Food, feed and building-material firms still stack cartons and sacks onto pallets by hand. It wears people out, and a large industrial robot costs more than one packing line can earn back. We build packing cells for such firms and need a four-axis palletizing robot arm on its own floor stand. It serves a pallet on either side of an infeed conveyor, and each load must stay level throughout.

People work near the cell, so the controller holds the tool to 1 m/s. If power fails, the load must stay up, and staff must be able to free a trapped person by hand. The halls are dusty and get splashed. A fitter must be able to change a drive motor on site.

The gripper brings a 6 mm air hose and a signal lead. The control cabinet stands apart, and its leads arrive at the back of the stand.

This is a mid-priced machine, and cost matters in every choice. The maker is a steel fabricator with a machine shop. No dedicated dies or moulds will be paid for, and two fitters assemble each robot.

| Target | Value |
|---|---|
| Volume | 60 a year |
| Payload with gripper | 40 kg |
| Reach, turning axis to tool axis | at least 1,600 mm |
| Tool face height at 1,300 mm radius | 300 to 1,900 mm above floor |
| Swing of the arm | at least ±135° |
| Turn of the tool | at least ±270° |
| Repeatability | 0.5 mm |
| Floor area of the stand | at most 600 × 600 mm, anchored |
| Mass with stand | at most 350 kg |
| Supply | 400 V three-phase, at most 3 kW |
| Protection | IP54 |
| Tool face | ISO 9409-1-50-4-M6 |

# The design

## What 40 kg at the end of the arm asks

I take the payload as 400 N. The upper arm is 770 mm and the forearm 750 mm between centres. The shoulder stands 135 mm ahead of the waist axis and the tool axis 150 mm ahead of the wrist. With the elbow kept at least 15° from straight, the reach is 135 + 1,507 + 150 = 1,792 mm. At the required 1,600 mm, with the wrist level with the shoulder, the elbow is bent about 60°.

Stretched out, payload and arm make about 1,040 N m about the shoulder. Where that moment goes decides the layout.

## Keeping motors off the arm and the load level

| Choice | Taken | Rejected | Why it loses |
|---|---|---|---|
| Elbow drive | On the turret, through crank and push rod | Motor at the elbow | The shoulder would carry the whole moment: about 910 N m at 1,600 mm, plus 19 kg of drive, against a reducer rated 784 |
| Levelling | Two more parallelograms | Wrist servo | 400 N × 0.15 m = 60 N m needs a large reducer and a brake at the arm's tip |
| Stand | 755 mm pedestal | Base on the floor | At 1,300 mm radius the tool face would reach about 1,360 mm, not 1,900 |
| Tool motor | Beside the reducer, with a belt | On the reducer's axis | It would block the way of hose and lead |

Horn, cranks, tail and wrist post all have 190 mm centres, so each linkage is a true parallelogram.

## Three like drives

Waist, shoulder and elbow share one size of cycloidal reducer, whose own bearings carry the link. Continuous torque is the motor's torque × ratio × 0.85, capped at 784 N m.

| Axis | Motor, ratio | Needed at rest | Continuous | Peak |
|---|---|---|---|---|
| Waist | 6.3 N m, 101 | none | 540 N m | 1,600 N m |
| Shoulder | 9.5 N m, 121 | 650 N m | 784 N m | 1,960 N m |
| Crank | 9.5 N m, 81 | 390 N m | 650 N m | 1,950 N m |

At full reach the payload's inertia about the waist is 40 × 1.79² = 128 kg m². Stopping it from 1 m/s in 0.2 s takes about 360 N m, and the arm adds less than that again.

Each main motor has a 16 N m spring-applied brake. Through the ratios that is over 1,200 N m at shoulder and crank, against 650 and 390 N m at rest, so the load stays up if power fails. Buttons on the rear panel each release one brake. They need 24 V from the cabinet, so freeing a person after a mains failure depends on a buffered supply and a key there. The cabinet therefore holds a 24 V battery of 7 Ah for that line, which can keep all three brakes, at 0.8 A each, open for two hours. Since a freed shoulder or crank lets the arm fall, a timer on the brake board opens those two brakes only in short pulses, whose length is to be tested. Sinking frees nobody beneath the arm, and raising it at the tool against the shoulder's 650 N m takes 650 / 0.77 = 840 N, so a hand-pumped floor crane with a sling must come with each robot and be kept at the cell, to lift the arm while the brake is opened. It isn't in the model yet, and a rescue with it has to be tried. The tool axis is vertical, so its motor needs no brake.

Nine M12 screws hold each output. At 70 kN preload and 0.12 friction they carry 9 × 70 × 0.12 × 0.042 = 3.2 kN m.

## The push rod and its dead point

The rod's lever is 190 mm × sin(133° − bend). At 105° of bend it is 89 mm, so I end the travel there. The drive's peak then puts 1,950 / 0.089 = 22 kN into the rod.

The rod is bowed 48 mm. Its 32 × 35 mm pocketed section sees 22,000/1,040 + 22,000 × 48/6,380 = 187 MPa. I estimate 215 MPa inside the knees, and 250 at the eyes' blends, still to be tested. At 14 mm thick the same sum gives 444 MPa, above yield.

The levelling rods can be 14 mm thick. The payload's 60 N m acts on a lever of at least 43 mm, which is 1.4 kN. The rear one needs its bow at the shoulder: with the arm at its lowest, a straight rod would run 60 mm from the axis, through a motor neck of 65 mm radius.

The push rod runs 82 mm beside the arm's middle, so it also bends the upper arm sideways. At the slots of the 125 × 60 × 4 mm tube, both drives at peak give 44 + 82 + 19 = 145 MPa, before the stress raisers at the slot ends; fatigue there and at the welds is still to be worked out.

## Stops where a person may stand

Polyurethane buffers end every main travel, with steel behind them. Two switches watch the shoulder from 8° before each end, where it may go on toward the stop only at quarter speed. I size the stops for 1 m/s at the tool, about 60 J by estimate, not for every axis at top speed. A speed monitor independent of the controller must therefore cut the torque and close the brakes above 1 m/s. That need is missed: how the monitor senses the tool's speed, what each buffer can absorb, and the overrun that the stops must still take, have to be worked out.

## Making sixty a year without dies

| Pieces | Material | Process and what it asks |
|---|---|---|
| Pedestal, base, turret | S235; some stop blocks and the pin boss S355 | Laser-cut, folded, welded; bearing faces machined afterwards |
| Arms | S355 tube and plate, a few pieces S235 | Sawn, cut, welded; bores machined in line afterwards |
| Rods, crank, bell crank | S355 plate | Cut, then milled; flat shapes throughout |
| Shafts, pins | 42CrMo4 | Turned, hardened, ground |
| Spacers, washers, tool flange | C45 | Turned |
| Wrist body and plates | 6061-T6 | Sawn or laser-cut, then milled; light metal goes where the lever is longest |
| Conduit guide | PA12 | Sintered; a curved, flared bore without a mould |

Welding distorts, so each reducer plate starts at 20 mm and loses 1 mm per side to machined faces. The pedestal's pad and the base's underside are faced too, so the waist stands upright.

Bought parts include servos, reducers, bearings, seals, connectors and buffers. Taper roller pairs carry elbow and wrist and are set with lock nuts.

## Leads across moving joints

One 34.5 mm conduit loops outside from the rear box to the turret. A 20 mm conduit crosses the shoulder as a free loop. At the elbow a second one of that size is clamped on the forearm and slides into the upper arm. The gripper's hose and lead pass through the tool reducer in a guide tube of 16 mm bore. Gaskets, O-rings, glands and V-rings close the rooms, except the forearm's: its conduit ends open in the slotted upper arm, so the forearm's fitting needs a sealing insert, which the model lacks.

## Assembly and service

The base is built with its waist drive and turret, then bolted and dowelled to the pedestal. Both shoulder reducers follow, then upper arm and crank, each with its motor, then forearm, push rod, wrist and levelling rods. The shoulder motors come off from outside once the arm is propped, since their brakes come off with them; the waist motor is reached through a hatch. One 8 mm pin through cheek, crank and arm zeroes both arm axes.

## Check against the brief

| Target | Verdict |
|---|---|
| 60 a year | No dedicated dies or moulds; whether shop and fitters keep up isn't shown, and the hours per robot have to be worked out |
| 40 kg | Drives and rods hold it at rest; the tilting loads on the reducers' bearings, at the waist and under an off-centre carton at the tool, are to be tested |
| Reach 1,600 mm | Met: 1,792 mm |
| Height 300 to 1,900 mm | Met: from just above the floor to about 2,110 mm |
| Swing ±135° | Met: ±155° |
| Tool ±270° | Met: ±350°; life of the twisted hose to be tested |
| Repeatability 0.5 mm | To be tested |
| Stand 600 × 600 mm | Met: 530 mm square at the floor |
| 350 kg | Met on a budget of 282 kg; to be weighed |
| 400 V, 3 kW | Supply met; the motors' ratings add up to 4.4 kW, so the draw over a full cycle is to be worked out and tested |
| IP54 | To be tested, once the forearm's conduit is sealed |
| Tool face | Met: the guide tube's 0.8 mm collar would leave a gripper's spigot only 5.2 mm of a 6 mm recess, so the recess is 6.8 mm deep, and the tube's head is only 1.7 mm long, to stay 0.5 mm clear of the reducer's fast input |
| Mid price | Not costed; parts and hours must be priced, and the buyer asked for a limit, before release |

Some weak spots stay open. Shoulder and crank are not independent, so the controller must guard the elbow's bend, and it must also keep the tool off the floor. The waist's cable loop and the plugs at the back hang outside the stand's floor area; the buyer must be asked whether the cell has room for them. The conduits flex in every cycle, and their life is unproven until tested. The stand must be anchored: the stretched arm tips with about 1.2 kN m, while the weight holds only 3.2 kN × 0.265 m = 0.85 kN m.

The model below still lacks the speed monitor, the crane and the forearm's sealing insert. I won't release it for building until they are in.

design.py (build123d, millimetres) builds the pieces and their assembly, and ends with product, the parts list, where each made piece names the folder of its shop programs. Its other words: bodies: what moves as one, the first standing still; joins: how the copies of a body hold; joints: a tree, each at 0 in the pose drawn; loops: pins that close a linkage; couples: gears, screws, belts and cables; cables: drawn only; order: each copy with the way it comes from, and how far; show: about six seconds of the product at work; stands: false if it is held, hung or bolted down; mounted: what a wall, door or bench holds; yearly: how many are made in a year; spec: the ratings, loads, sizes and flows of such a product; drives: what moves each axis; tools: tool points with their payload; unit: two parts of one bought reducer or screw. Part 1 of 5:

FILE: design.py
"""Four-axis palletizing robot, 40 kg, on its pedestal.

Three servos with cycloidal reducers drive waist, shoulder and elbow; the elbow is worked from the turret through a
crank and a push rod. Two more parallelograms keep the wrist level, and a belt and a strain wave reducer turn the flange.
The links are drawn in side view: x along the link, y up, z toward the side that carries the levelling rods.
"""

import math

from build123d import *


# Axes and links
SHOULDER_X, SHOULDER_RISE = 135, 385  # from the waist axis, and above the mounting face
UPPER_L, FORE_L, LEG_L = 770, 750, 190  # between centres; horn, crank, tail, post and both bell crank legs are one LEG_L
HORN_ANGLE, POST_ANGLE, TAIL_ANGLE = 132.5, 45, 133  # horn and post from the horizontal, tail from the forearm's line
TOOL_X, TOOL_DROP = 150, 94  # flange face from the wrist pivot
BASE_TURN, UPPER_ANGLE, FORE_ANGLE = 15, -28.5, -64
WAIST_TRAVEL, UPPER_TRAVEL, FORE_TRAVEL, TOOL_TRAVEL = 155, (-29, 76), (-98, 32), 350  # upper arm and forearm from the horizontal
BEND_TRAVEL, STOP_GAP, BEND_GAPS = (15, 105), 1, (1.5, 2.5)  # the elbow from straight; a stop meets its buffer STOP_GAP past the travel, the elbow's, on their short levers, BEND_GAPS past it
MASTER_UPPER, MASTER_FORE, MASTER_R, MASTER_ANGLE, MASTER_PIN = 20, -40, 106, -6, 8  # in this pose, with the flange 827 above the floor, a pin passes far cheek, crank and upper arm, to zero both axes
MASTER_EAR, MARK_D = 14, 4  # the metal round that pin in the far cheek; the notches that zero the waist and the tool axis
WAIST_RATIO, SHOULDER_RATIO, ELBOW_RATIO, TOOL_RATIO = 101, 121, 81, 50
FIT, LOOSE_FIT, PRESS, PIN_PRESS = 0.03, 0.2, 0.08, 0.035  # off a sliding shaft, off one in a milled bore, on a pressed cap or hub, on a pressed pin (r6)
TAPER_FIT, BALL_FIT = 0.01, 0.006  # on the ground seats of taper roller bearings and of ball bearings (k5)
CUP_FIT, RING_FIT = 0.025, 0.015  # off the bores for their outer rings (N7, M7)
LEAD_IN, EDGE = 0.5, 1.5  # chamfers at a mouth and at a plate's rim

# Metric screws: pitch, clearance hole, head diameter, key
METRIC = {3: (0.5, 3.4, 5.5, 2.5), 4: (0.7, 4.5, 7, 3), 5: (0.8, 5.5, 8.5, 4), 6: (1, 6.6, 10, 5), 8: (1.25, 9, 13, 6), 10: (1.5, 11, 16, 8), 12: (1.75, 13.5, 18, 10)}
SUNK_HEAD = 2.24 * 8  # ISO 10642 M8

# Polyurethane buffers: diameter, height, thread, stud
BUFFER, FLAT_BUFFER = (50, 20, 10, 15), (40, 10, 8, 10)

# Pedestal
PEDESTAL_W, PEDESTAL_H, PEDESTAL_WALL, PEDESTAL_BEND = 530, 755, 4, 5
PEDESTAL_TOP_T, PEDESTAL_HOLE = 15, 300  # the waist motor comes down through this hole
PAD_W, PAD_T, PAD_HOLE = 456, 7, 320  # the mounting face, on the pedestal's top
HATCH_W, HATCH_H, HATCH_Z, HATCH_LAP, HATCH_T = 340, 460, 330, 20, 2  # way in to the anchors and the waist drive
HATCH_SCREWS = [(x * (HATCH_W + HATCH_LAP) / 2, y * (HATCH_H + HATCH_LAP) / 2) for x in (-1, 0, 1) for y in (-1, 0, 1) if x or y]
FOOT_T, FOOT_OPENING, ANCHOR_PITCH, ANCHOR_HOLE = 10, 400, 460, 18  # anchor frame

# Base
BASE_W, BASE_T, BASE_CORNER, BASE_HOLE, BASE_BOLT = 464, 19, 14, 280, 208
BASE_BOLTS = [(x * BASE_BOLT, y * BASE_BOLT) for y in (-1, 1) for x in (-1, 0, 1)]
JACK_AT = (BASE_BOLT, 0)
BASE_DOWELS, BASE_EARTH = [(-190, 0), (110, 190)], (-215, 20)
LIFTING_HOLES = [(x * 195, y * 150) for x in (-1, 1) for y in (-1, 1)]  # for four M12 eye bolts
WALL_R, WALL_FACET, WALL_T, WALL_BEND, WALL_H = 168, 44, 5, 6, 197.5  # eight narrow facets at WALL_R, eight wide ones between
WALL_GLAND_AT, WALL_GLAND_Z = 26, 50  # the waist's leads pass into the connector box in glands: from the middle of a wide facet, and from either edge of the wall
DECK_D, DECK_T, DECK_BORE = 366, 14.5, 316  # plate of 15, ground for the waist's seal
DOG_R, DOG_D, DOG_DROP, SLEEVE_D, SLEEVE_L, SLEEVE_GRIP, BLOCK_SPAN, BLOCK_T = 126, 40, 24, 58, 19, 1, (98, 154), 20  # the waist's stop: a sleeved dog under the disc, a block in the base

# Connector box; y across the base, z above the base plate
BOX_BACK, BOX_W, BOX_H, BOX_T, BOX_BEND = 243, 190, 192, 3, 3
WINDOW_X, WINDOW_Z, WINDOW_W, WINDOW_CORNER, PANE_W, PANE_T = 190, 92, 60, 3, 76, 3
FRAME_T, FRAME_SIDE, FRAME_BAR, PANEL_T = 6, 15, 9, 4
GASKET_T, GASKET_GAP, GASKET_SPACER_D = 3, 2, 8  # foam, squeezed a third until the panel sits on its spacers
PANEL_SCREWS = [(y * 84, z) for y in (-1, 1) for z in (18, 95, 172)]
SOCKETS, SOCKET_D = [(35, 140), (35, 89)], 25
SOCKET_KEYS, SOCKET_BORE, SOCKET_KEY = [(90, 210), (90, 240)], 20, (2, 1.5)  # the 24 V socket and the encoders' are keyed differently, so that neither takes the other's plug
CONDUIT_AT, CONDUIT_D, FITTING_D, FITTING_BORE, FITTING_L, FITTING_FLATS = (-45, 84), 34.5, 40, 29, 30, 46
POWER_AT, POWER_CUTOUT, POWER_PITCH = (25, 34), (65, 35), (83, 32)  # heavy rectangular connector, size 10B
POWER_SCREWS = [(POWER_AT[0] + y * POWER_PITCH[0] / 2, POWER_AT[1] + z * POWER_PITCH[1] / 2) for y in (-1, 1) for z in (-1, 1)]
BOARD_AT, BOARD_W, BOARD_H, BOARD_T, STANDOFF_D, STANDOFF_L, STANDOFF_THREAD = (-32, 146), 76, 60, 1.6, 4.2, 12, 5
BOARD_PLUGS = {"buttons": (-23, 22), "elbow": (-12.5, 20), "shoulder": (-1.5, 22.5), "waist": (7.5, 22), "supply": (20.5, 22), "backup": (31, 12)}
BUTTONS, BUTTON_D, BUTTON_PITCH = [(-66, 40), (-50, 24), (-34, 40)], 12, 0.75  # they release the brakes of elbow, shoulder and waist
AIR_AT, AIR_THREAD, NIPPLE_AT, NIPPLE_THREAD, UNION_PITCH = (0, 103), 14, (0, 70), 10, 1  # the tool's air and the waist's grease come in here
CELL_AT, CELL_PEGS, CELL_PEG_D = (0, -17.5), (23.25, -6), 2.65  # the backup cell's holder stands on two pegs
BOARD_HOLES = [(x * 34, y * 26) for x in (-1, 1) for y in (-1, 1)]

# The main drive, the same at three joints; z runs from the reducer's output face toward the motor
OUTPUT_D, OUTPUT_PILOT, OUTPUT_PCD, OUTPUT_BOLTS, OUTPUT_SEAT, OUTPUT_END = 118, 3, 84, 9, 52, 66
CASE_PILOT, CASE_D, CASE_NOSE, CASE_FLANGE, CASE_SEAT, CASE_END, CASE_PCD, CASE_BOLTS = 143, 189, 5, 24, 44, 56, 164, 12
MAIN_BEARING, MAIN_BEARINGS_AT, PIN_RING_D, LIP_GRIP = (108, 132, 12), (13, CASE_END - 12), 121, 1.4
SEAT_T, SEAT_BORE, CASE_GROOVE = 20, 149, 50  # the plate that carries a reducer; where the groove for the O-ring starts on its pilot
TOOLING_HOLE, SEAT_TOOLING, CHEEK_TOOLING = 6.6, 250, [(-125, -45), (35, -103)]  # for screws that hold the waist seat and the far cheek on the mill; the seat's also drain the base's well
SKIM, SKIM_ROOM = 1, 2  # what is milled off a datum face after welding; both sides of that plate are spot-faced so much wider than what lies on them
CASE_DOWEL_ANGLE, OUTPUT_DOWEL_ANGLE, DRIVE_DOWEL_D, DRIVE_DOWEL_PROUD, LINK_DOWEL_DEPTH = 15, 60, 8, 6, 10
FACE_RING_BORE, FACE_CORD, FACE_GROOVE_W, FACE_GROOVE_DEPTH = 102, 3, 4, 2.3  # the O-ring between an output and its link
OUTLET_R, OUTLET_D, OUTLET_THREAD, OUTLET_DEPTH = 14, 10, 11, 11  # old grease leaves through the link; its bore lies OUTLET_DEPTH behind the output's face
ADAPTER_D, ADAPTER_T, ADAPTER_SLEEVE, ADAPTER_NECK, ADAPTER_BORE, ADAPTER_SINK = 184, 12, 16, 5, 126, 8.5
GREASE_ANGLES, GREASE_Z, GREASE_THREAD, GREASE_DEPTH = (105, 285), 6.5, 8, 32
CORD, GROOVE_W, GROOVE_DEPTH = 2, 2.7, 1.5  # O-rings
MOTOR_W, MOTOR_CORNER, MOTOR_FLANGE_T, MOTOR_PCD, MOTOR_SPIGOT, MOTOR_SPIGOT_L = 142, 190, 14, 165, 130, 3.5  # IEC F165 flange
MOTOR_SHAFT_D, MOTOR_SHAFT_L, MOTOR_BODY_W, MOTOR_TURN = 24, 50, 138, 8
MOTOR_NECK_D, MOTOR_NECK_L, MOTOR_SINK = 130, 20, 5  # behind the flange, whose screws are sunk; the rear rod swings over both
ARM_STATOR_L, WAIST_STATOR_L, BRAKE_L, ENCODER_D, ENCODER_L = 120, 96, 48, 66, 30
ROTOR_D, ROTOR_JOURNAL, BRAKE_DISC_D, CODE_DISC_D = 74, 30, 96, 40
POWER_PLUG_AT, PLUG_THREAD, PLUG_SEAT = (28, 50), 23, 58  # along the motor's lower side and its axis; encoder socket's radius
GEAR_D, GEAR_TIP, GEAR_END = 38, 12, 70
ADAPTER_Z = CASE_SEAT + SEAT_T - 2 * SKIM
MOTOR_Z = ADAPTER_Z + ADAPTER_T

# Turret; the cheeks are drawn about the shoulder axis
DISC_D, DISC_T, DISC_GAP, TONGUE_X, TONGUE_SIDE, NOSE_HOLE = 366, 15, 2, 215, 8, 145
DISC_VENTS, DISC_VENT_D = [(-62, 80), (150, 30)], 6.6  # under the saddle and the front wedge, which are welded all round
V_RING_SEAT, V_RING_W, V_RING_FITTED, V_RING_GRIP, V_GROOVE_W = 330, 6.5, 8, 0.5, 10  # it sits in a groove under the disc, and its greased lip runs on the deck
SADDLE_T, SADDLE_L = 25, 149
NEAR_OUTPUT, FAR_OUTPUT = 17, 60  # the output faces, from the arm's middle plane
CHEEK_R, CHEEK_BACK, CHEEK_FRONT, HORN_R, FAR_CHEEK_TOP = 98, 212, 78, 36, -12
CABLE_HOLES, CABLE_HOLE_D, BUSH_BORE, BUSH_FLANGE = [(12, -112), (-38, -106)], 28, 25, (32, 1.5)
SWITCH_R, SWITCH_ANGLES, SWITCH_GAP, SWITCH_PITCH, SLOW_ZONE = 108, (-30, 143), 1, 1, 8  # each is covered from SLOW_ZONE before an end of the shoulder's travel to as far past it
WEB_X, WEB_T, WEB_HIGH, WEB_LOW, WEB_STEP, WEB_FITTING = 175, 10, 101, 54, 57, (28.5, 70)
SHELF_W, SHELF_L, SHELF_HOLE, SHELF_RISE, SHELF_TILT = 36, 80, 61, 19, 30  # it slants up from the web's front, so that its fitting sends the arm's conduit backward
CLIP_AT, TURRET_EARTH = (66, -32), (20, 80)  # on the saddle
GUSSET, SMALL_GUSSET, GUSSET_T = (56, 64), (40, 42), 10
BOSS_D, BOSS_L, PILOT_BORE = 60, 21, 22  # a pin in the pilot bores of boss and plate lines them up for welding

# The stops of shoulder and crank; a lever is the distance from the axis to the line on which a buffer pushes
WEDGE_W, FRONT_WEDGE_LEVER, FRONT_WEDGE_SPAN, REAR_WEDGE_L = 50, 88.5, (-73, 27), 70
LOW_LEVER, HEEL_LEVER, FLANK_LEVER, HIGH_LEVER = 88, 80, 136, 122
LOW_STROKE, LOW_BLOCK_X, LOW_BLOCK_T, LOW_BLOCK_W = 6, 72, 12, 50  # after the low buffer's stroke the strike pad lands on a block
LEDGE_T, LEDGE_W, LEDGE_L = 15, 61, 78  # on the web's top; its buffer meets the dog on the shoulder hub
ARM_DOG_T, ARM_DOG_REACH, ARM_DOG_TIP, ARM_DOG_FOOT = 25, 142, 14, 50
STRIKE_SPAN, STRIKE_T = (63, 138), 5  # the pad under the upper tube
HEEL_SPAN, HEEL_TIP = (55, 100), 18  # the crank's heel

# Upper arm, crank
ARM_W, UPPER_DEPTH, TUBE_WALL, TUBE_CORNER, UPPER_END = 60, 125, 4, 6, 685
SLOT_L, SLOT_W, SLOTS = 92, 35, (172, 592)
ARM_CONDUIT_D, ARM_PORT = 20, (90, -10)  # along and across the top: where the shoulder's conduit is clamped
SLIDE_MOUTH, SLIDE_R, SLIDE_ANGLE = (652, 68), 80, 50  # the elbow's conduit slides into the tube through a bent guide; this lies behind the tube's end, clear of the elbow's stop
SLIDE_BORE, SLIDE_WALL, SLIDE_FLARE, SLIDE_FLANGE, SLIDE_SCREW_PITCH = 22, 2, (3, 14), (64, 46, 4), (52, 36)
SLIDE_PORT_X, SLIDE_PORT = 642, (54, 29)
TUBE_END_W, TUBE_END_PLUG, TUBE_END_PLAY, FOLD_LEVER, STRETCH_LEVER = 50, 12, 1, 36, 55  # closes the tube between the forks and carries the elbow's buffers
HUB_D, HUB_WEB, HUB_HOLLOW = 176, 22, 160
FLAG_START, FLAG_END, FLAG_T = 76, 114, 5  # targets of the limit switches
FORK_T, FORK_START, FORK_RELIEF, FORK_BEVEL = 12, 662, 1.5, 5
CRANK_T, CRANK_HUB_D, CRANK_POCKET, CRANK_RIM = 25, 126, 6, 10

# Forearm; its tube lies TUBE_RISE above the elbow and TUBE_SAG below the wrist pivot
FORE_DEPTH, TUBE_RISE, TUBE_SAG, FORE_BACK, GLAND_X, END_PLATE_T = 100, 102, 4, 108, -66, 5
END_CLIP_Y = 90  # on the end plate; it holds the elbow's conduit clear of the tube's edge and the tail pin
LUG_T, LUG_Z, LUG_HUB_R, LUG_FRONT, LUG_BACK = 8, 16, 48, 150, 108
LUG_TIPS = [(LUG_FRONT, 34), (-LUG_BACK, 38)]
LUG_HOLES, LUG_HOLE_D = [(-92, 44), (53, 44), (127, 44)], 9
RIB_L, RIB_T, RIB_START = 72, 8, 15  # the elbow's buffers meet them
ELBOW_HUB_D, TAIL_T, TAIL_HOLE_D, TAIL_SEAT = 84, 8, 5, 6  # the push rod's pin ends in a seat behind the hole, through which it is driven out
TAIL_SPOT_D, TAIL_SPOT_DEPTH = 18, 0.5  # the spot face round that hole
FAR_TAIL_T, FAR_TAIL_FRONT = 12, -20  # this one carries the push rod's pin
ARM_FITTING_D, GLAND_D, FITTING_PITCH = 25, 16, 1.5
HAND_HOLE_X, HAND_HOLE, HAND_COVER, HAND_COVER_T = 532, (90, 56, 12), (120, 84, 8), 4  # in the far wall: length, width and corner
HAND_GASKET_T, HAND_GAP, HAND_SCREWS = 2, 1.7, [(x * 52, y * 35) for x in (-1, 0, 1) for y in (-1, 1)]
TOOL_AIR_AT, TOOL_SOCKET_AT, WRIST_GLAND_AT = (-20, -15), (-20, 15), (20, 0)  # on the cover: the gripper's air and signals, and the wrist's lead
NOSE_W, NOSE_BACK, NOSE_LIP, NOSE_FACE, NOSE_HOLLOW = 68, 48, 6, 24, 12
DRAIN_DROP, DRAIN_D, DRAIN_THREAD, DRAIN_BORE, DRAIN_L = 42.5, 12, 10, 8, 16  # the forearm breathes and drains through the fitting at its tip

# Taper roller bearings 32008 and 32006: bore, outside, width, outer ring's width; and the diameters their seals run on
ELBOW_BEARING, ELBOW_COLLAR, WRIST_BEARING, WRIST_COLLAR = (40, 68, 19, 14.5), 50, (30, 55, 17, 13), 40
# Roller diameter and count, the outer raceway's and the rollers' angle, where their cones meet and how far from there the rollers lie
ELBOW_ROLLERS, WRIST_ROLLERS = (6.6, 22, 13.86, 12.36, -114.3, 126.16), (5.9, 19, 16, 14.06, -76.84, 87.45)
SEAL_W, SEAL_GAP = 7, 1
ELBOW_THREAD, ELBOW_PITCH, ELBOW_NUT, WRIST_THREAD, WRIST_PITCH, WRIST_NUT = 35, 1.5, (52, 8, 5), 15, 1, (25, 5, 4)  # KM7, KM2: outside, height, slot
ELBOW_TAB, WRIST_TAB, WRIST_SEAT = (6, 1.25, 2.5), (4, 1, 1.5), 10  # MB7, MB2: the inner tab's width, the thickness, and how far the tab stands into the bore
TAB_PLAY = 0.5  # under a lock washer's tab

# Rods, bell crank and their ends
ROD_DEPTH, ROD_T, ROD_BOW, ROD_KNEE, ROD_BEND, EYE_D, EYE_T = 35, 14, 48, 85, 28, 74, 24
EYE_BLEND, EYE_FLAT = 6, 0.5  # a flat under each eye for the vise
PUSH_ROD_T, PUSH_ROD_BEND, ROLLER_BEARING = 32, 80, (25, 47, 30)  # NNF 5005
LONG_ROD_EYES, FRONT_ROD_EYES = (1, 1), (-1, 1)  # for each eye, 1 if its bearings go in from +z, -1 if from -z
ROD_POCKET_W, ROD_POCKET_DEPTH, ROD_POCKET_R, ROD_POCKET_START, ROD_RIB_AT, ROD_RIB = 20, 2, 5, 46, 260, 28
BELL_T, BELL_HUB_D, BELL_TIP_D, BELL_TAPER, BELL_STRUT, BELL_CROTCH = 20, 90, 72, 11, 19, 25
BELL_BORE, BELL_COLLAR_D, BELL_BEARING, BELL_SPACING, BELL_SPACER_D = 70, 78, (25, 52, 15), 10, 32  # its pressed hub, with two 6205 set apart
BALL_BEARING, SHOULDER_STEP, BALL_SHOULDER_T = (25, 42, 9), 2, 2  # 6905; height and thickness of the shoulder behind an outer ring
INNER_SHOULDERS, RACE_RIB, RACE_DEPTH = (30, 33, 33.6), 2.5, 1  # the inner rings' outsides (6905, NNF 5005, 6205), and the raceway in them
PIN_HEAD_D, PIN_HEAD_T, PIN_SPACER_D, SIDE_GAP, PIN_THREAD = 58, 4, 30, 1, 16
END_WASHER_D, END_WASHER_T, CAP_D, ELBOW_CAP_D, CAP_T, CAP_WALL, PRY_GROOVE = 31, 6, 58, 80, 4, 1.5, (3, 1)
CAP_DISC_D, CAP_DISC_T = 30, 0.5  # the raised middle of a rod's cap

# Wrist; x and y from its pivot
POST_T, FAR_PLATE_T, WRIST_W, WRIST_R, POST_R = 20, 15, 110, 36, 34
NUT_FACE_D, NUT_FACE_DEPTH = 62, 0.5  # the spot face round the pivot's nut
WRIST_BOTTOM, WRIST_HEEL, WRIST_TOE, WRIST_HEEL_ANGLE, WRIST_TOE_ANGLE = 72, 62, 212, 40, 15
WRIST_DECK, WRIST_NOTCH, WRIST_SEAT_DROP, BODY_SINK = 20, 61, 65, 7
WRIST_CLIP_X, LEAD_NOTCH = 50, (112, 150, 20)  # on the far plate: the clip of the wrist's lead, and the ends and depth of its way to the motor
WRIST_SCREWS, WRIST_DOWELS, PLATE_THREAD, BODY_THREAD, DOWEL_DEPTH = (76, 108, 190), (92, 150), 15, 9, 10
WAVE_D, WAVE_FLANGE_T, WAVE_PCD, WAVE_BOLTS, WAVE_BODY, WAVE_DEPTH, WAVE_OUT = 95, 8, 84, 12, 74, 25.5, 19  # strain wave unit 20
WAVE_OUTPUT_D, WAVE_OUTPUT_PCD, WAVE_INPUT_D, WAVE_INPUT_PCD, WAVE_INPUT, WAVE_SHAFT, WAVE_BORE = 62, 46, 34, 27.5, 31.5, 26, 21
BELT_PITCH, BELT_W, BELT_TEETH, MOTOR_TEETH, WAVE_TEETH, BELT_CENTRES, BELT_DROP = 3, 9, 70, 28, 44, 50.42, 30  # HTD 3M
PULLEY_FACE, PULLEY_RIM, PULLEY_HUB_D, PULLEY_HUB_L, PULLEY_SINK, BELT_LAND, BELT_BACK = 10.3, 1.2, 24, 7.5, 3.5, 0.38, 0.8
BELT_POCKET, BELT_POCKET_RADII, MOTOR_SEAT, MOTOR_SLIDE = 27, (17, 24.5), 3.2, 1.5
SMALL_MOTOR_W, SMALL_MOTOR_L, SMALL_FLANGE_T, SMALL_MOTOR_PCD, SMALL_SPIGOT, SMALL_SHAFT_D, SMALL_SHAFT_L = 60, 62, 8, 70, 50, 14, 25  # 60 frame
COVER_END, COVER_W, COVER_T, COVER_SCREWS = 190, 68, 2, [(137, -29), (137, 29), (182, -24), (182, 24)]
FLANGE_D, FLANGE_FACE_D, FLANGE_PCD, FLANGE_RECESS, FLANGE_STEP, FLANGE_PILOT, FLANGE_SINK = 80, 63, 50, 31.5, 6, 0.8, 4.5  # ISO 9409-1-50-4-M6
GUIDE_D, GUIDE_BORE, GUIDE_HEAD_T, GUIDE_COLLAR, GUIDE_PLAY, TOOL_MARK_R = 20, 16, 1.7, (31, 0.8), 1, 53  # the gripper's hose and lead go down this tube, clear of the reducer's fast input
GUIDE_RING_W, GUIDE_RING_FITTED = 4, 6  # a V-ring on that tube, whose greased lip runs on the belt cover and closes the belt's room

# Plugs, fittings and leads
PLUG_STEPS, SOCKET_L = [(28, 6), (26.5, 2), (28, 6), (26.5, 2), (28, 6), (24, 18)], 10  # diameter and length of each step
CLAMP_L, FINGER_L, ANGLE_AT, ANGLE_L, WAIST_PLUG_TURN = 42, 46, 28, 24, -143  # the waist's motor plug is swivelled toward its gland
TOOL_PLUG_THREAD, TOOL_PLUG_L, SIGNAL_PLUG_L, BOOT_L, SIGNAL_FLANGE = 16, 22, 65, 27, 3
POWER_L, POWER_W, POWER_BASE_H, POWER_HOOD_H, POWER_FLANGE_T, HOOD_OUTLETS = 73, 43, 28, 56, 4, [(-14, 22, 6), (12, 38, 11)]  # an outlet's place and its lead's diameter
FITTING_STUD, GLAND_STUD, ARM_FITTING_L, GLAND_L, SWITCH_HEAD, SWITCH_LEAD = 15, 8, 24, 12, 11, 24
ARM_FITTING_BORE, ARM_FITTING_FLATS, UNION_L, BUTTON_DEPTH = 16, 28, 19, 18
BENT_RISE, BENT_L, CONDUIT_BEND, GLAND_BEND = 5, 14, (16, 45), (27, 90)  # a bent fitting: its hexagon, the straight behind its bend, and that bend's radius and angle
GLAND_FLATS, WALL_GLAND_L, INSERT_L, INSERT_GRIP = 20, 20, 12, 1
CLIP_T, LEAD_CLIP, CONDUIT_CLIP, WRIST_CLIP = 2, (26, 15, 25, 6), (20, 12, 18, 5), (9, 12, 12, 5)  # P-clips: bore, width, from the loop to the screw, and that screw
POWER_LEAD, ENCODER_LEAD, SWITCH_LEAD_D, BRAKE_LEAD, WRIST_LEAD, EARTH_LEAD, HOSE, TOOL_LEAD = 10, 6.5, 3.5, 4.5, 9, 3.5, 6, 5  # diameters
# The holes of the insert that seals the main conduit's upper end: each lead's diameter and place
INSERT_WAYS = {"shoulder motor": (POWER_LEAD, -5.5, -6.5), "elbow motor": (POWER_LEAD, 5.5, -6.5), "shoulder encoder": (ENCODER_LEAD, -10.2, 1.5), "elbow encoder": (ENCODER_LEAD, 10.2, 1.5),
               "low switch": (SWITCH_LEAD_D, -9.1, 7.4), "high switch": (SWITCH_LEAD_D, 0, -11.8), "earth": (EARTH_LEAD, 9.1, 7.4), "wrist": (WRIST_LEAD, 0, 2.3), "air": (HOSE, 3.9, 9.8), "tool": (TOOL_LEAD, -3.4, 9.6)}

# Crimp ring terminal M6; it lies on a washer, so that its sleeve clears the plate
EARTH_WASHER = (12, 6.4, 1.6)
RING_TERMINAL_HOLE = 6.4  # hole in the ring
RING_TERMINAL_B = 12  # ring's outer diameter
RING_TERMINAL_T = 0.8  # ring thickness
RING_TERMINAL_F = 11  # from the stud's axis to the sleeve
RING_TERMINAL_H = 10.5  # sleeve length
RING_TERMINAL_BARREL = 4.0  # barrel's outer diameter; its bore is BARREL - 2 T
RING_TERMINAL_BARRELL = 4.8  # barrel length
RING_TERMINAL_SLEEVE = 4.9  # sleeve diameter before crimping

MIDDLE_UP, MIDDLE_DOWN = (Align.CENTER, Align.CENTER, Align.MIN), (Align.CENTER, Align.CENTER, Align.MAX)
FLIP = Rot(180, 0, 0)


def polar(radius, angle):
    return radius * math.cos(math.radians(angle)), radius * math.sin(math.radians(angle))


def circle_of(pcd, count, start=0):
    return [polar(pcd / 2, start + 360 * k / count) for k in range(count)]


def tan(angle):
    return math.tan(math.radians(angle))


def past(travel, below=STOP_GAP, above=STOP_GAP):
    return travel[0] - below, travel[1] + above


# Sizes that follow from those above
PEDESTAL_WALL_H, BASE_TOP = PEDESTAL_H - PAD_T - PEDESTAL_TOP_T - FOOT_T, PEDESTAL_H + BASE_T
SHOULDER_Z = PEDESTAL_H + SHOULDER_RISE
DISC_Z = BASE_TOP + WALL_H + DECK_T + DISC_GAP
DISC_TOP = DISC_Z + DISC_T
CHEEK_FOOT = SHOULDER_Z - DISC_TOP
NEAR_CHEEK, FAR_CHEEK = NEAR_OUTPUT + CASE_SEAT - SKIM, FAR_OUTPUT + CASE_SEAT - SKIM  # inner faces
CRANK_FACE = FAR_OUTPUT + OUTPUT_PILOT  # the side toward the push rod
BELL_FACE = NEAR_CHEEK + SEAT_T + BOSS_L  # the side toward the rear rod
HORN, POST = polar(LEG_L, HORN_ANGLE), polar(LEG_L, POST_ANGLE)
TUBE_SLOPE = math.degrees(math.asin((TUBE_RISE + TUBE_SAG) / FORE_L))  # of the forearm's tube to its line
WRIST_PIVOT, TAIL = polar(FORE_L, TUBE_SLOPE), polar(LEG_L, TAIL_ANGLE + TUBE_SLOPE)  # along and across that tube
TUBE_UNDER, TUBE_OVER = TUBE_RISE - FORE_DEPTH / 2, TUBE_RISE + FORE_DEPTH / 2
FORK_INSIDE, FORK_OUTSIDE = ARM_W / 2 + FORK_RELIEF, ARM_W / 2 + FORK_T
ELBOW_RING, WRIST_RING = ARM_W / 2 - SEAL_W - SEAL_GAP, NOSE_W / 2 - SEAL_W - SEAL_GAP  # the inner rings' backs
PIN_D, PIN_SPACER_L = BALL_BEARING[0], SIDE_GAP + BALL_SHOULDER_T
BEARINGS_END, ROLLERS_END = PIN_SPACER_L + 2 * BALL_BEARING[2], PIN_SPACER_L + ROLLER_BEARING[2]  # from the face of the link that holds the pin
PIN_END, PUSH_PIN_END = BEARINGS_END - 0.5, ROLLERS_END - 0.5
CAP_SPIGOT, PUSH_EYE_T = SIDE_GAP + EYE_T - BEARINGS_END, EYE_T + ROLLERS_END - BEARINGS_END
BELL_HUB_L = 2 * BELL_BEARING[2] + BELL_SPACING + CAP_SPIGOT
CRANK_STOPS, BEND_STOPS = [angle + TAIL_ANGLE for angle in past(FORE_TRAVEL)], past(BEND_TRAVEL, *BEND_GAPS)
UPPER_STOPS = past(UPPER_TRAVEL)
LOW_END = UPPER_STOPS[0] - math.degrees(LOW_STROKE / LOW_LEVER)  # steel meets steel; the rear rod is then still 10 mm from the motor's neck
MASTER_HOLES = [polar(MASTER_R, MASTER_ANGLE - angle) for angle in (0, MASTER_FORE + TAIL_ANGLE, MASTER_UPPER)]  # in far cheek, crank and upper tube
CASE_DOWELS = [polar(CASE_PCD / 2, angle) for angle in (90 - CASE_DOWEL_ANGLE, CASE_DOWEL_ANGLE - MOTOR_TURN, 180 - CASE_DOWEL_ANGLE - MOTOR_TURN)]  # in waist seat, horn cheek and far cheek
POST_INSIDE, FAR_INSIDE = WRIST_W / 2 - POST_T, WRIST_W / 2 - FAR_PLATE_T
SMALL_MOTOR_X = TOOL_X - BELT_CENTRES
FLANGE_T = TOOL_DROP - WRIST_SEAT_DROP - WAVE_OUT
FLANGE_FLOOR = FLANGE_T - FLANGE_STEP - GUIDE_COLLAR[1]  # of the recess, which leaves a gripper's spigot FLANGE_STEP above the guide tube's collar
CASE_HOLES, OUTPUT_HOLES = circle_of(CASE_PCD, CASE_BOLTS), circle_of(OUTPUT_PCD, OUTPUT_BOLTS)
CHEEK_HOLES, MOTOR_HOLES = circle_of(CASE_PCD, CASE_BOLTS, -MOTOR_TURN), circle_of(MOTOR_PCD, 4, 45)
SWITCH_REACH, PLUG_L = NEAR_CHEEK + SEAT_T - ARM_W / 2 - FLAG_T - SWITCH_GAP, sum(length for _, length in PLUG_STEPS)
SWITCHES = [polar(SWITCH_R, angle) for angle in SWITCH_ANGLES]
WAVE_HOLES, WAVE_OUTPUT_HOLES, WAVE_INPUT_HOLES = circle_of(WAVE_PCD, WAVE_BOLTS, 15), circle_of(WAVE_OUTPUT_PCD, 8, 22.5), circle_of(WAVE_INPUT_PCD, 6)
SMALL_MOTOR_HOLES, FLANGE_HOLES = circle_of(SMALL_MOTOR_PCD, 4, 45), circle_of(FLANGE_PCD, 4, 45)
PLATE_LINES = (POST_T / 2 - WRIST_W / 2, WRIST_W / 2 - FAR_PLATE_T / 2)  # the middles of the two wrist plates


def outline(*corners, mode=Mode.ADD):
    """Adds a polygon to the sketch; a corner is (x, y), or (x, y, radius) if it is rounded."""
    with BuildSketch(mode=Mode.PRIVATE) as shape:
        Polygon(*[corner[:2] for corner in corners], align=None)
        for x, y, *radius in corners:
            if radius:
                round_off(shape, radius[0], (x, y))
    add(shape.sketch, mode=mode)


def round_off(sketch, radius, *spots):
    """Rounds the sketch's corner nearest to each spot."""
    for spot in spots:
        fillet(sketch.vertices().sort_by_distance((*spot, 0))[0], radius)


def turned(section):
    """A solid of revolution about z from (radius, z) corners."""
    with BuildPart() as body:
        with BuildSketch(Plane.XZ):
            Polygon(*section, align=None)
        revolve(axis=Axis.Z)
    return body.part


def at(spots, z):
    """Places for holes that start on the face at z."""
    return Locations(*[(x, y, z) for x, y in spots])


def under(spots, z=0):
    """Places for holes that start on a face that looks down."""
    return Locations(*[Pos(x, y, z) * FLIP for x, y in spots])


def radial(radius, angle, z):
    """A place on a rim whose z points outward."""
    return Rot(0, 0, angle) * Pos(radius, 0, z) * Rot(0, 90, 0)


def seat(diameter, depth):
    """A fitting bore with its lead-in."""
    Hole(diameter / 2, depth)
    Cone(diameter / 2, diameter / 2 + LEAD_IN, LEAD_IN, align=MIDDLE_DOWN, mode=Mode.SUBTRACT)


def dowel_hole(diameter, depth):
    """A blind reamed hole, drilled a little deeper."""
    seat(diameter, depth)
    Hole(diameter / 2 - 0.15, depth + 0.6)


def drilled_depth(size, depth):
    return depth + 3 * METRIC[size][0]


def tapped(size, depth):
    """A blind tapped hole, drilled three pitches deeper than its thread."""
    Hole(size / 2, depth)
    Hole((size - METRIC[size][0]) / 2, drilled_depth(size, depth))


def clear(size):
    return METRIC[size][1]


def break_rim(part, z):
    """Chamfers the outer edge of the faces that lie at z."""
    faces = part.faces().filter_by(Plane.XY).filter_by_position(Axis.Z, z - 0.01, z + 0.01)
    chamfer([edge for face in faces for edge in face.outer_wire().edges()], EDGE)


# Pedestal: two folded walls welded between a top with its pad and an anchor frame


def make_pedestal_wall():
    with BuildPart() as wall:
        with BuildSketch():
            RectangleRounded(PEDESTAL_W, PEDESTAL_W, PEDESTAL_BEND + PEDESTAL_WALL)
            RectangleRounded(PEDESTAL_W - 2 * PEDESTAL_WALL, PEDESTAL_W - 2 * PEDESTAL_WALL, PEDESTAL_BEND, mode=Mode.SUBTRACT)
            split(bisect_by=Plane.ZX)
        extrude(amount=PEDESTAL_WALL_H)
    return wall.part


HATCH = Plane((0, PEDESTAL_W / 2, HATCH_Z - FOOT_T), x_dir=(-1, 0, 0), z_dir=(0, 1, 0)).location


def make_hatch_wall():
    with BuildPart() as wall:
        add(make_pedestal_wall())
        with BuildSketch(Plane(HATCH)):
            RectangleRounded(HATCH_W, HATCH_H, HATCH_LAP)
        extrude(amount=-PEDESTAL_WALL, mode=Mode.SUBTRACT)
        with Locations(*[HATCH * Pos(spot) for spot in HATCH_SCREWS]):
            Hole(4 / 2, PEDESTAL_WALL)
    return wall.part


def make_hatch_cover():
    with BuildPart() as cover:
        with BuildSketch():
            RectangleRounded(HATCH_W + 2 * HATCH_LAP, HATCH_H + 2 * HATCH_LAP, 10)
            with Locations(*HATCH_SCREWS):
                Circle(5 / 2, mode=Mode.SUBTRACT)
        extrude(amount=HATCH_T)
    return cover.part


def make_pedestal_top():
    with BuildPart() as top:
        with BuildSketch():
            RectangleRounded(PEDESTAL_W, PEDESTAL_W, PEDESTAL_BEND + PEDESTAL_WALL)
            Circle(PEDESTAL_HOLE / 2, mode=Mode.SUBTRACT)
        extrude(amount=PEDESTAL_TOP_T)
        with at(BASE_BOLTS, PEDESTAL_TOP_T):
            Hole(12 / 2)
        with at(BASE_DOWELS, PEDESTAL_TOP_T):
            Hole(10 / 2)
    return top.part


def make_pedestal_pad():
    """It is faced on the welded pedestal."""
    with BuildPart() as pad:
        with BuildSketch():
            RectangleRounded(PAD_W, PAD_W, 3)
            Circle(PAD_HOLE / 2, mode=Mode.SUBTRACT)
        extrude(amount=PAD_T)
        with at(BASE_BOLTS, PAD_T):
            Hole(clear(12) / 2)
        with at(BASE_DOWELS, PAD_T):
            seat(10, PAD_T)
    return pad.part


def make_pedestal_foot():
    with BuildPart() as foot:
        with BuildSketch():
            RectangleRounded(PEDESTAL_W, PEDESTAL_W, PEDESTAL_BEND + PEDESTAL_WALL)
            RectangleRounded(FOOT_OPENING, FOOT_OPENING, 40, mode=Mode.SUBTRACT)
            with GridLocations(ANCHOR_PITCH, ANCHOR_PITCH, 2, 2):
                Circle(ANCHOR_HOLE / 2, mode=Mode.SUBTRACT)
        extrude(amount=FOOT_T)
    return foot.part


# Base: plate, faceted wall, reducer seat, deck and connector box, welded


def facets(inset=0, radius=0):
    """The sixteen corners of the base wall, inset from its outside, starting beside +x."""
    half = WALL_FACET / 2 - inset * tan(360 / 32)
    reach, lean = math.hypot(WALL_R - inset, half), math.degrees(math.atan2(half, WALL_R - inset))
    return [(*polar(reach, 45 * k + side * lean), *[radius] * bool(radius)) for k in range(9) for side in (-1, 1)][1:-1]


def make_base_plate():
    half, cut = BASE_W / 2, BASE_W / 2 - BASE_CORNER
    side = [(half, cut), (cut, half), (-cut, half), (-half, cut), (-half, BOX_W / 2 + 4, 5), (-BOX_BACK, BOX_W / 2 + 4, 3)]
    with BuildPart() as plate:
        with BuildSketch():
            outline(*side, *[(x, -y, *r) for x, y, *r in reversed(side)])
            Circle(BASE_HOLE / 2, mode=Mode.SUBTRACT)
        extrude(amount=BASE_T)
        break_rim(plate, BASE_T)
        with at(BASE_BOLTS, BASE_T):
            Hole(clear(12) / 2)
        with at([JACK_AT, *LIFTING_HOLES], BASE_T):
            Hole(12 / 2)
        with at([BASE_EARTH], BASE_T):
            tapped(6, 12)
        with under(BASE_DOWELS):
            seat(10, BASE_T)
    return plate.part


WIDE_FACET_R = polar(WALL_R, 360 / 16)[0] + polar(WALL_FACET / 2, 360 / 16)[1]
WALL_PORTS = [radial(WIDE_FACET_R, 180 - 360 / 16, z) * Pos(0, WALL_GLAND_AT) for z in (WALL_GLAND_Z, WALL_H - WALL_GLAND_Z)]


def make_base_wall():
    with BuildPart() as wall:
        with BuildSketch():
            outline(*facets(0, WALL_BEND + WALL_T))
            outline(*facets(WALL_T, WALL_BEND), mode=Mode.SUBTRACT)
            split(bisect_by=Plane.ZX)
        extrude(amount=WALL_H)
        with Locations(*WALL_PORTS):
            Hole(GLAND_D / 2, WALL_T + 1)
    return wall.part


def reducer_seat(holes, dowel, adapter_up=False):
    """The two spot faces, the bore, the screw holes and the dowel hole of a plate that carries a main reducer."""
    outer, inner, face = (at, under, SEAT_T) if adapter_up else (under, at, 0)
    skimmed = abs(face - SKIM)
    with inner([(0, 0)], SEAT_T - face):
        Hole((CASE_D + SKIM_ROOM) / 2, SKIM)
    with outer([(0, 0)], face):
        Hole((ADAPTER_D + SKIM_ROOM) / 2, SKIM)
    for spot, diameter in (((0, 0), SEAT_BORE), (dowel, DRIVE_DOWEL_D)):
        with outer([spot], skimmed):
            seat(diameter, SEAT_T)
    with at(holes, SEAT_T):
        Hole(clear(8) / 2)


SEAT_DRAINS = circle_of(SEAT_TOOLING, 4, 45)


def make_waist_seat():
    with BuildPart() as plate:
        with BuildSketch():
            outline(*facets(WALL_T + 0.1, WALL_BEND))
        extrude(amount=SEAT_T)
        reducer_seat(CASE_HOLES, CASE_DOWELS[0])
        with at(SEAT_DRAINS, SEAT_T):
            Hole(TOOLING_HOLE / 2)
    return plate.part


def zero_mark(x, y, z, height):
    with Locations((x, y, z)):
        Cylinder(MARK_D / 2, height, align=MIDDLE_UP, mode=Mode.SUBTRACT)


def make_base_deck():
    with BuildPart() as deck:
        with BuildSketch():
            Circle(DECK_D / 2)
            Circle(DECK_BORE / 2, mode=Mode.SUBTRACT)
        extrude(amount=DECK_T)
        zero_mark(0, -DECK_D / 2, 0, DECK_T)
    return deck.part


def make_waist_block():
    """It stands on the waist seat, and the dog's sleeve meets one side or the other."""
    half = polar(DOG_R, WAIST_TRAVEL + STOP_GAP)[1] - SLEEVE_D / 2
    with BuildPart() as block:
        with BuildSketch():
            with Locations((sum(BLOCK_SPAN) / 2, 0)):
                RectangleRounded(BLOCK_SPAN[1] - BLOCK_SPAN[0], 2 * half, 3)
        extrude(amount=BLOCK_T)
    return block.part


def wall_reach(y):
    """How far behind the waist axis the base wall's outside lies at y."""
    (x0, y0), (x1, y1) = facets()[:2]
    return x0 + (x1 - x0) * (y - y0) / (y1 - y0)


def hood_half(side):
    """Half of the box's roof with one of its sides: the far one (1) has the window."""
    inside, flat = BOX_W / 2 - BOX_T, BOX_W / 2 - BOX_T - BOX_BEND
    notch = [(-wall_reach(flat), BOX_W), (-wall_reach(flat), flat), (-WALL_R, WALL_FACET / 2)]
    with BuildPart() as hood:
        with BuildSketch(Plane.YZ.offset(-BOX_BACK)):
            outline((-BOX_W / 2, 0), (BOX_W / 2, 0), (BOX_W / 2, BOX_H, BOX_BEND + BOX_T), (-BOX_W / 2, BOX_H, BOX_BEND + BOX_T))
            outline((-inside, 0), (inside, 0), (inside, BOX_H - BOX_T, BOX_BEND), (-inside, BOX_H - BOX_T, BOX_BEND), mode=Mode.SUBTRACT)
        extrude(amount=BOX_BACK - wall_reach(inside))
        with BuildSketch(Plane.XY.offset(BOX_H)):  # the roof follows the base wall
            outline((0, BOX_W), *notch, *[(x, -y) for x, y in reversed(notch)], (0, -BOX_W))
        extrude(amount=-2 * (BOX_T + BOX_BEND), mode=Mode.SUBTRACT)
        with BuildSketch(Plane.XZ):
            with Locations((-WINDOW_X, WINDOW_Z)):
                RectangleRounded(WINDOW_W, WINDOW_W, WINDOW_CORNER)
        extrude(amount=-BOX_W, mode=Mode.SUBTRACT)
        split(bisect_by=Plane.ZX, keep=Keep.TOP if side > 0 else Keep.BOTTOM)
    return hood.part


def make_near_hood():
    return hood_half(-1)


def make_far_hood():
    return hood_half(1)


def make_window_pane():
    with BuildPart() as pane:
        with BuildSketch():
            RectangleRounded(PANE_W, PANE_W, 4)
        extrude(amount=PANE_T)
    return pane.part


def box_end(inset):
    """The outline of the connector box seen from behind."""
    half, top, radius = BOX_W / 2 - inset, BOX_H - inset, BOX_BEND + BOX_T - inset
    outline((-half, 0), (half, 0), (half, top, radius), (-half, top, radius))


def box_opening():
    with Locations((0, (BOX_H - BOX_T) / 2)):
        RectangleRounded(BOX_W - 2 * (BOX_T + FRAME_SIDE), BOX_H - BOX_T - 2 * FRAME_BAR, 4, mode=Mode.SUBTRACT)


def make_box_frame():
    with BuildPart() as frame:
        with BuildSketch():
            box_end(BOX_T)
            box_opening()
        extrude(amount=FRAME_T)
        with at(PANEL_SCREWS, FRAME_T):
            Hole(5 / 2)
    return frame.part


def make_box_gasket():
    with BuildPart() as gasket:
        with BuildSketch():
            box_end(0)
            box_opening()
            with Locations(*PANEL_SCREWS):
                Circle(GASKET_SPACER_D / 2, mode=Mode.SUBTRACT)
        extrude(amount=GASKET_T)
    return gasket.part


BOARD_SCREWS = [(BOARD_AT[0] + x, BOARD_AT[1] + y) for x, y in BOARD_HOLES]


def make_box_panel():
    with BuildPart() as panel:
        with BuildSketch():
            box_end(0)
            with Locations(POWER_AT):
                RectangleRounded(*POWER_CUTOUT, 2, mode=Mode.SUBTRACT)
        extrude(amount=PANEL_T)
        for spots, diameter in ((PANEL_SCREWS, clear(5)), (SOCKETS, SOCKET_D + 0.4), ([CONDUIT_AT], FITTING_D + 0.4), (POWER_SCREWS, 4), (BOARD_SCREWS, STANDOFF_D),
                                (BUTTONS, BUTTON_D + 0.2), ([AIR_AT], AIR_THREAD), ([NIPPLE_AT], NIPPLE_THREAD)):
            with at(spots, PANEL_T):
                Hole(diameter / 2)
    return panel.part


def make_brake_board():
    with BuildPart() as board:
        with BuildSketch():
            Rectangle(BOARD_W, BOARD_H)
            with Locations(*BOARD_HOLES):
                Circle(3.2 / 2, mode=Mode.SUBTRACT)
            with Locations(*[Vector(CELL_AT) + Vector(CELL_PEGS) * side for side in (-1, 1)]):
                Circle(CELL_PEG_D / 2, mode=Mode.SUBTRACT)
        extrude(amount=BOARD_T)
    return board.part


# Motor adapter: centres the motor on the reducer and closes the grease room


def adapter_section():
    """Its sleeve goes into the plate and over the reducer's pilot."""
    rim, sleeve, pilot, mouth, recess = ADAPTER_D / 2, (SEAT_BORE - LOOSE_FIT) / 2, CASE_PILOT / 2, MOTOR_SPIGOT / 2 + GROOVE_W, ADAPTER_T - MOTOR_SPIGOT_L - 1
    return [(ADAPTER_BORE / 2, -ADAPTER_NECK), (pilot, -ADAPTER_NECK), (pilot, 2 - ADAPTER_SLEEVE), (pilot + 0.8, -ADAPTER_SLEEVE), (sleeve - LEAD_IN, -ADAPTER_SLEEVE), (sleeve, 1 - ADAPTER_SLEEVE), (sleeve, 0),
            (rim, 0), (rim, ADAPTER_T - 1), (rim - 1, ADAPTER_T), (mouth, ADAPTER_T), (mouth, ADAPTER_T - GROOVE_DEPTH), (MOTOR_SPIGOT / 2 + LEAD_IN, ADAPTER_T - GROOVE_DEPTH),
            (MOTOR_SPIGOT / 2, ADAPTER_T - GROOVE_DEPTH - LEAD_IN), (MOTOR_SPIGOT / 2, recess), (ADAPTER_BORE / 2, recess)]


GREASE_PORTS = [radial(ADAPTER_D / 2, angle, GREASE_Z) for angle in GREASE_ANGLES]


def make_motor_adapter():
    with BuildPart() as adapter:
        add(turned(adapter_section()))
        with at(CASE_HOLES, ADAPTER_T):
            CounterBoreHole(clear(8) / 2, 7, ADAPTER_SINK)
        with at(MOTOR_HOLES, ADAPTER_T):
            Hole(10 / 2)
        with Locations(*GREASE_PORTS):
            Hole(6 / 2, GREASE_THREAD)
            Hole(5 / 2, GREASE_DEPTH)
    return adapter.part

# Turret: disc, saddle, two cheeks, web and gussets, welded


def buffer_seat(angle, lever, offset, z=0):
    """Where a buffer stands, about a joint's axis: on a plane that runs along angle, offset to the left of the axis, and looking toward it."""
    return Rot(0, 0, angle) * Pos(lever, offset, z) * Rot(math.copysign(90, offset), 0, 0)


WEDGE_OFFSET, CRANK_MIDDLE = UPPER_DEPTH / 2 + STRIKE_T + BUFFER[1], CRANK_T / 2 - CRANK_FACE
REAR_FLANK = CRANK_STOPS[1] - math.degrees(math.asin((CRANK_HUB_D - EYE_D) / 2 / LEG_L))
WEB_TOP, WEB_STEP_TOP = SADDLE_T + WEB_HIGH - CHEEK_FOOT, SADDLE_T + WEB_LOW - CHEEK_FOOT
LOW_SEAT, HEEL_SEAT = buffer_seat(UPPER_STOPS[0], LOW_LEVER, -WEDGE_OFFSET), buffer_seat(UPPER_STOPS[0], HEEL_LEVER, -WEDGE_OFFSET, CRANK_MIDDLE)
FLANK_SEAT = buffer_seat(REAR_FLANK, FLANK_LEVER, CRANK_HUB_D / 2 + BUFFER[1], REAR_WEDGE_L - FAR_CHEEK - BUFFER[0] / 2)
LEDGE_HOLE = (WEB_X - HIGH_LEVER, LEDGE_W - BUFFER[0] / 2)
# The middle of a wedge's top, its slope, the level that it stands on, its ends and its width
FRONT_WEDGE = (buffer_seat(UPPER_STOPS[0], FRONT_WEDGE_LEVER, -WEDGE_OFFSET).position, UPPER_STOPS[0], -CHEEK_FOOT, FRONT_WEDGE_SPAN, WEDGE_W)
REAR_WEDGE = (FLANK_SEAT.position, REAR_FLANK - 180, WEB_STEP_TOP, (-FAR_CHEEK, REAR_WEDGE_L - FAR_CHEEK), WEDGE_W)
LOW_BLOCK_TOP = Vector(LOW_BLOCK_X, LOW_BLOCK_X * tan(LOW_END) - (UPPER_DEPTH / 2 + STRIKE_T) / math.cos(math.radians(LOW_END)))
LOW_BLOCK = (LOW_BLOCK_TOP, LOW_END, -CHEEK_FOOT, (-LOW_BLOCK_W / 2, LOW_BLOCK_W / 2), LOW_BLOCK_T)


def turret_disc_face():
    near, far = -NEAR_CHEEK - SEAT_T - TONGUE_SIDE, FAR_CHEEK + SEAT_T + TONGUE_SIDE
    with BuildSketch(mode=Mode.PRIVATE) as shape:
        Circle(DISC_D / 2)
        outline((0, near), (TONGUE_X, near, 6), (TONGUE_X, far, 6), (0, far))
        round_off(shape, 20, *[(math.sqrt(DISC_D ** 2 / 4 - y * y), y) for y in (near, far)])
    return shape.sketch


def make_turret_disc():
    with BuildPart() as disc:
        extrude(turret_disc_face(), amount=DISC_T)
        break_rim(disc, DISC_T)
        for spots, diameter in (([(0, 0)], NOSE_HOLE), ([(-DOG_R, 0)], DOG_D + 0.4), (DISC_VENTS, DISC_VENT_D)):
            with at(spots, DISC_T):
                Hole(diameter / 2)
        add(tube(V_RING_SEAT + 2 * V_GROOVE_W, V_RING_SEAT, V_RING_FITTED - DISC_GAP), mode=Mode.SUBTRACT)
        zero_mark(0, -DISC_D / 2, 0, DISC_T)
    return disc.part


def make_waist_dog():
    """It goes through the disc and is welded on both sides."""
    with BuildPart() as dog:
        Cylinder(DOG_D / 2, DOG_DROP + DISC_T, align=MIDDLE_UP)
    return dog.part


def output_places(face, rim):
    """The dowel hole and the two bores of the grease outlet. face: where the output lies on the link, with z toward the reducer; rim: how far the link reaches behind its axis."""
    return face * Pos(*polar(OUTPUT_PCD / 2, OUTPUT_DOWEL_ANGLE)), face * Pos(-OUTLET_R, 0), face * radial(rim, 180, -OUTLET_DEPTH)


ON_PLATE, ON_HUB = Pos(0, 0, OUTPUT_PILOT) * FLIP, Pos(0, 0, NEAR_OUTPUT)
LINK_FACES = [(ON_PLATE, SADDLE_L / 2), (ON_HUB, HUB_D / 2), (ON_PLATE, CRANK_HUB_D / 2)]  # of saddle, shoulder hub and crank
FACE_GROOVE_D = FACE_RING_BORE + FACE_CORD


def output_seat(face, rim):
    """The pilot, the O-ring's groove, the holes and the grease outlet with which a link sits on a main reducer's output."""
    dowel, well, port = output_places(face, rim)
    with Locations(face * Pos(0, 0, OUTPUT_PILOT)):
        seat(OUTPUT_D, OUTPUT_PILOT)
    with BuildSketch(Plane(face), mode=Mode.PRIVATE) as groove:
        Circle((FACE_GROOVE_D + FACE_GROOVE_W) / 2)
        Circle((FACE_GROOVE_D - FACE_GROOVE_W) / 2, mode=Mode.SUBTRACT)
    extrude(groove.sketch, amount=-FACE_GROOVE_DEPTH, mode=Mode.SUBTRACT)
    with Locations(*[face * Pos(spot) for spot in OUTPUT_HOLES]):
        Hole(12 / 2)
    with Locations(dowel):
        dowel_hole(DRIVE_DOWEL_D, LINK_DOWEL_DEPTH)
    with Locations(well):
        Hole(OUTLET_D / 2, OUTLET_DEPTH + 4)
    with Locations(port):
        Hole(8 / 2, OUTLET_THREAD)
        Hole((8 - METRIC[8][0]) / 2, rim - OUTLET_R)


CLIP_SCREW = (CLIP_AT[0], CLIP_AT[1] + LEAD_CLIP[2])


def make_turret_saddle():
    with BuildPart() as saddle:
        with BuildSketch():
            with Locations((0, (FAR_CHEEK - NEAR_CHEEK) / 2)):
                Rectangle(SADDLE_L, NEAR_CHEEK + FAR_CHEEK)
        extrude(amount=SADDLE_T)
        output_seat(*LINK_FACES[0])
        with at([CLIP_SCREW, TURRET_EARTH], SADDLE_T):
            tapped(6, 12)
    return saddle.part


CHEEK_NOSE = [(CHEEK_FRONT, -CHEEK_FOOT), (CHEEK_FRONT, -92, 12), (102, -70, 6), (104, -38, 6), (90, -20), (0, 0)]


def make_horn_cheek():
    horn = [(-132, 110), (-128, 30, 22), (-98, 36, 10), (-90, 50), (-102, 62, 4), (-86, 82, 4), (-70, 66)]
    with BuildPart() as cheek:
        with BuildSketch() as shape:
            Circle(CHEEK_R)
            with Locations(HORN):
                Circle(HORN_R)
            outline((-CHEEK_BACK, -CHEEK_FOOT), *CHEEK_NOSE, *reversed(horn), HORN, tuple(Vector(HORN) + polar(HORN_R, 128))[:2], (-CHEEK_BACK, 122, 15))
            round_off(shape, 6, (-131, 102), (-76, 62), (95, -25), (-90, 50))
        extrude(amount=SEAT_T)
        break_rim(cheek, SEAT_T)
        reducer_seat(CHEEK_HOLES, CASE_DOWELS[1], adapter_up=True)
        cable_hole(CABLE_HOLES[0])
        with under([HORN]):
            seat(PIN_D, SEAT_T)
        with at(SWITCHES, SEAT_T):
            Hole(8 / 2)
    return cheek.part


def cable_hole(spot):
    with at([spot], SEAT_T):
        seat(CABLE_HOLE_D, SEAT_T)
    with under([spot]):
        seat(CABLE_HOLE_D, 1)


def make_far_cheek():
    ear_x, ear_y = [round(value) + MASTER_EAR for value in MASTER_HOLES[0]]
    with BuildPart() as cheek:
        with BuildSketch() as shape:
            Circle(CHEEK_R)
            outline((-CHEEK_BACK, -CHEEK_FOOT), *CHEEK_NOSE[:3], (ear_x, ear_y - 2 * MASTER_EAR, 10), (ear_x, ear_y, 10), (0, ear_y), (0, FAR_CHEEK_TOP), (-CHEEK_BACK, FAR_CHEEK_TOP, 20))
            round_off(shape, 6, (CHEEK_R, ear_y), (-CHEEK_R, FAR_CHEEK_TOP))
        extrude(amount=SEAT_T)
        break_rim(cheek, 0)
        reducer_seat(CHEEK_HOLES, CASE_DOWELS[2])
        cable_hole(CABLE_HOLES[1])
        with at(CHEEK_TOOLING, SEAT_T):
            Hole(TOOLING_HOLE / 2)
        with under(MASTER_HOLES[:1]):
            seat(MASTER_PIN, SEAT_T)
    return cheek.part


WEB_W = NEAR_CHEEK + FAR_CHEEK


def make_turret_web():
    with BuildPart() as web:
        with BuildSketch():
            outline((0, 0), (WEB_W, 0), (WEB_W, WEB_LOW), (WEB_STEP, WEB_LOW), (WEB_STEP, WEB_HIGH), (0, WEB_HIGH))
            with Locations(WEB_FITTING):
                Circle(FITTING_D / 2 + 0.2, mode=Mode.SUBTRACT)
        extrude(amount=WEB_T)
    return web.part


def make_conduit_shelf():
    """A flat bar, about the middle of the slanted end that lies on the web."""
    half, slant = WEB_T / 2, WEB_T / 2 * tan(SHELF_TILT)
    with BuildPart() as shelf:
        with BuildSketch(Plane.XZ):
            outline((-slant, -half), (SHELF_L, -half), (SHELF_L, half), (slant, half))
        extrude(amount=SHELF_W / 2, both=True)
        with at([(SHELF_HOLE, 0)], half):
            Hole(ARM_FITTING_D / 2)
    return shelf.part


def make_buffer_ledge():
    """It lies on the web's top and against the horn cheek."""
    with BuildPart() as ledge:
        with BuildSketch():
            outline((0, 0), (LEDGE_L, 0), (LEDGE_L, LEDGE_W, 10), (0, LEDGE_W, 3))
        extrude(amount=LEDGE_T)
        with at([LEDGE_HOLE], LEDGE_T):
            Hole(BUFFER[2] / 2)
    return ledge.part


def wedge(top, slope, foot, ends, width, *seats):
    """A block whose top lies square to the link that meets it or its buffers; drawn about the shoulder axis."""
    with BuildPart() as block:
        with BuildSketch(Plane.XY.offset(ends[0])):
            outline(*[(top.X + x, foot) for x in (-width / 2, width / 2)], *[(top.X + x, top.Y + x * tan(slope)) for x in (width / 2, -width / 2)])
        extrude(amount=ends[1] - ends[0])
        for place, buffer in seats:
            with Locations(place):
                Hole(buffer[2] / 2)
    return block.part


def make_front_wedge():
    return wedge(*FRONT_WEDGE, (LOW_SEAT, BUFFER), (HEEL_SEAT, FLAT_BUFFER))


def make_rear_wedge():
    return wedge(*REAR_WEDGE, (FLANK_SEAT, BUFFER))


def make_low_block():
    return wedge(*LOW_BLOCK)


def gusset(foot, height):
    with BuildPart() as rib:
        with BuildSketch():
            outline((0, 0), (foot, 0), (foot, 3), (3, height), (0, height))
        extrude(amount=GUSSET_T)
    return rib.part


def make_gusset():
    return gusset(*GUSSET)


def make_small_gusset():
    return gusset(*SMALL_GUSSET)


def bush_section(outside, bore, length, low=0):
    r, b, c, high = outside / 2, bore / 2, LEAD_IN, low + length
    return [(b + c, low), (r - c, low), (r, low + c), (r, high - c), (r - c, high), (b + c, high), (b, high - c), (b, low + c)]


def boss_section(bore, stock=0):
    """stock: left on the face until the boss is welded on."""
    r, b, c = BOSS_D / 2, bore / 2, LEAD_IN
    return [(b, 0), (r - c, 0), (r, c), (r, BOSS_L - c), (r - c - stock, BOSS_L + stock), (b + c, BOSS_L + stock), (b, BOSS_L + stock - c)]


def make_pin_boss():
    return turned(boss_section(PIN_D))


# Upper arm: hub with its dog, slotted tube, its end and two fork plates, welded


def box_tube(depth, start, end):
    """A rectangular hollow section along x, depth in y."""
    with BuildPart() as tube:
        with BuildSketch(Plane.YZ.offset(start)):
            RectangleRounded(depth, ARM_W, TUBE_CORNER)
            RectangleRounded(depth - 2 * TUBE_WALL, ARM_W - 2 * TUBE_WALL, TUBE_CORNER - TUBE_WALL, mode=Mode.SUBTRACT)
        extrude(amount=end - start)
    return tube.part


UPPER_START = math.ceil(math.sqrt(HUB_D ** 2 - (UPPER_DEPTH - 2 * TUBE_WALL) ** 2) / 2)  # the cope's horns are cut off square
TOP_PORT, SLIDE_SEAT = [Pos(x, UPPER_DEPTH / 2, z) * Rot(-90, 0, 0) for x, z in (ARM_PORT, (SLIDE_PORT_X, 0))]
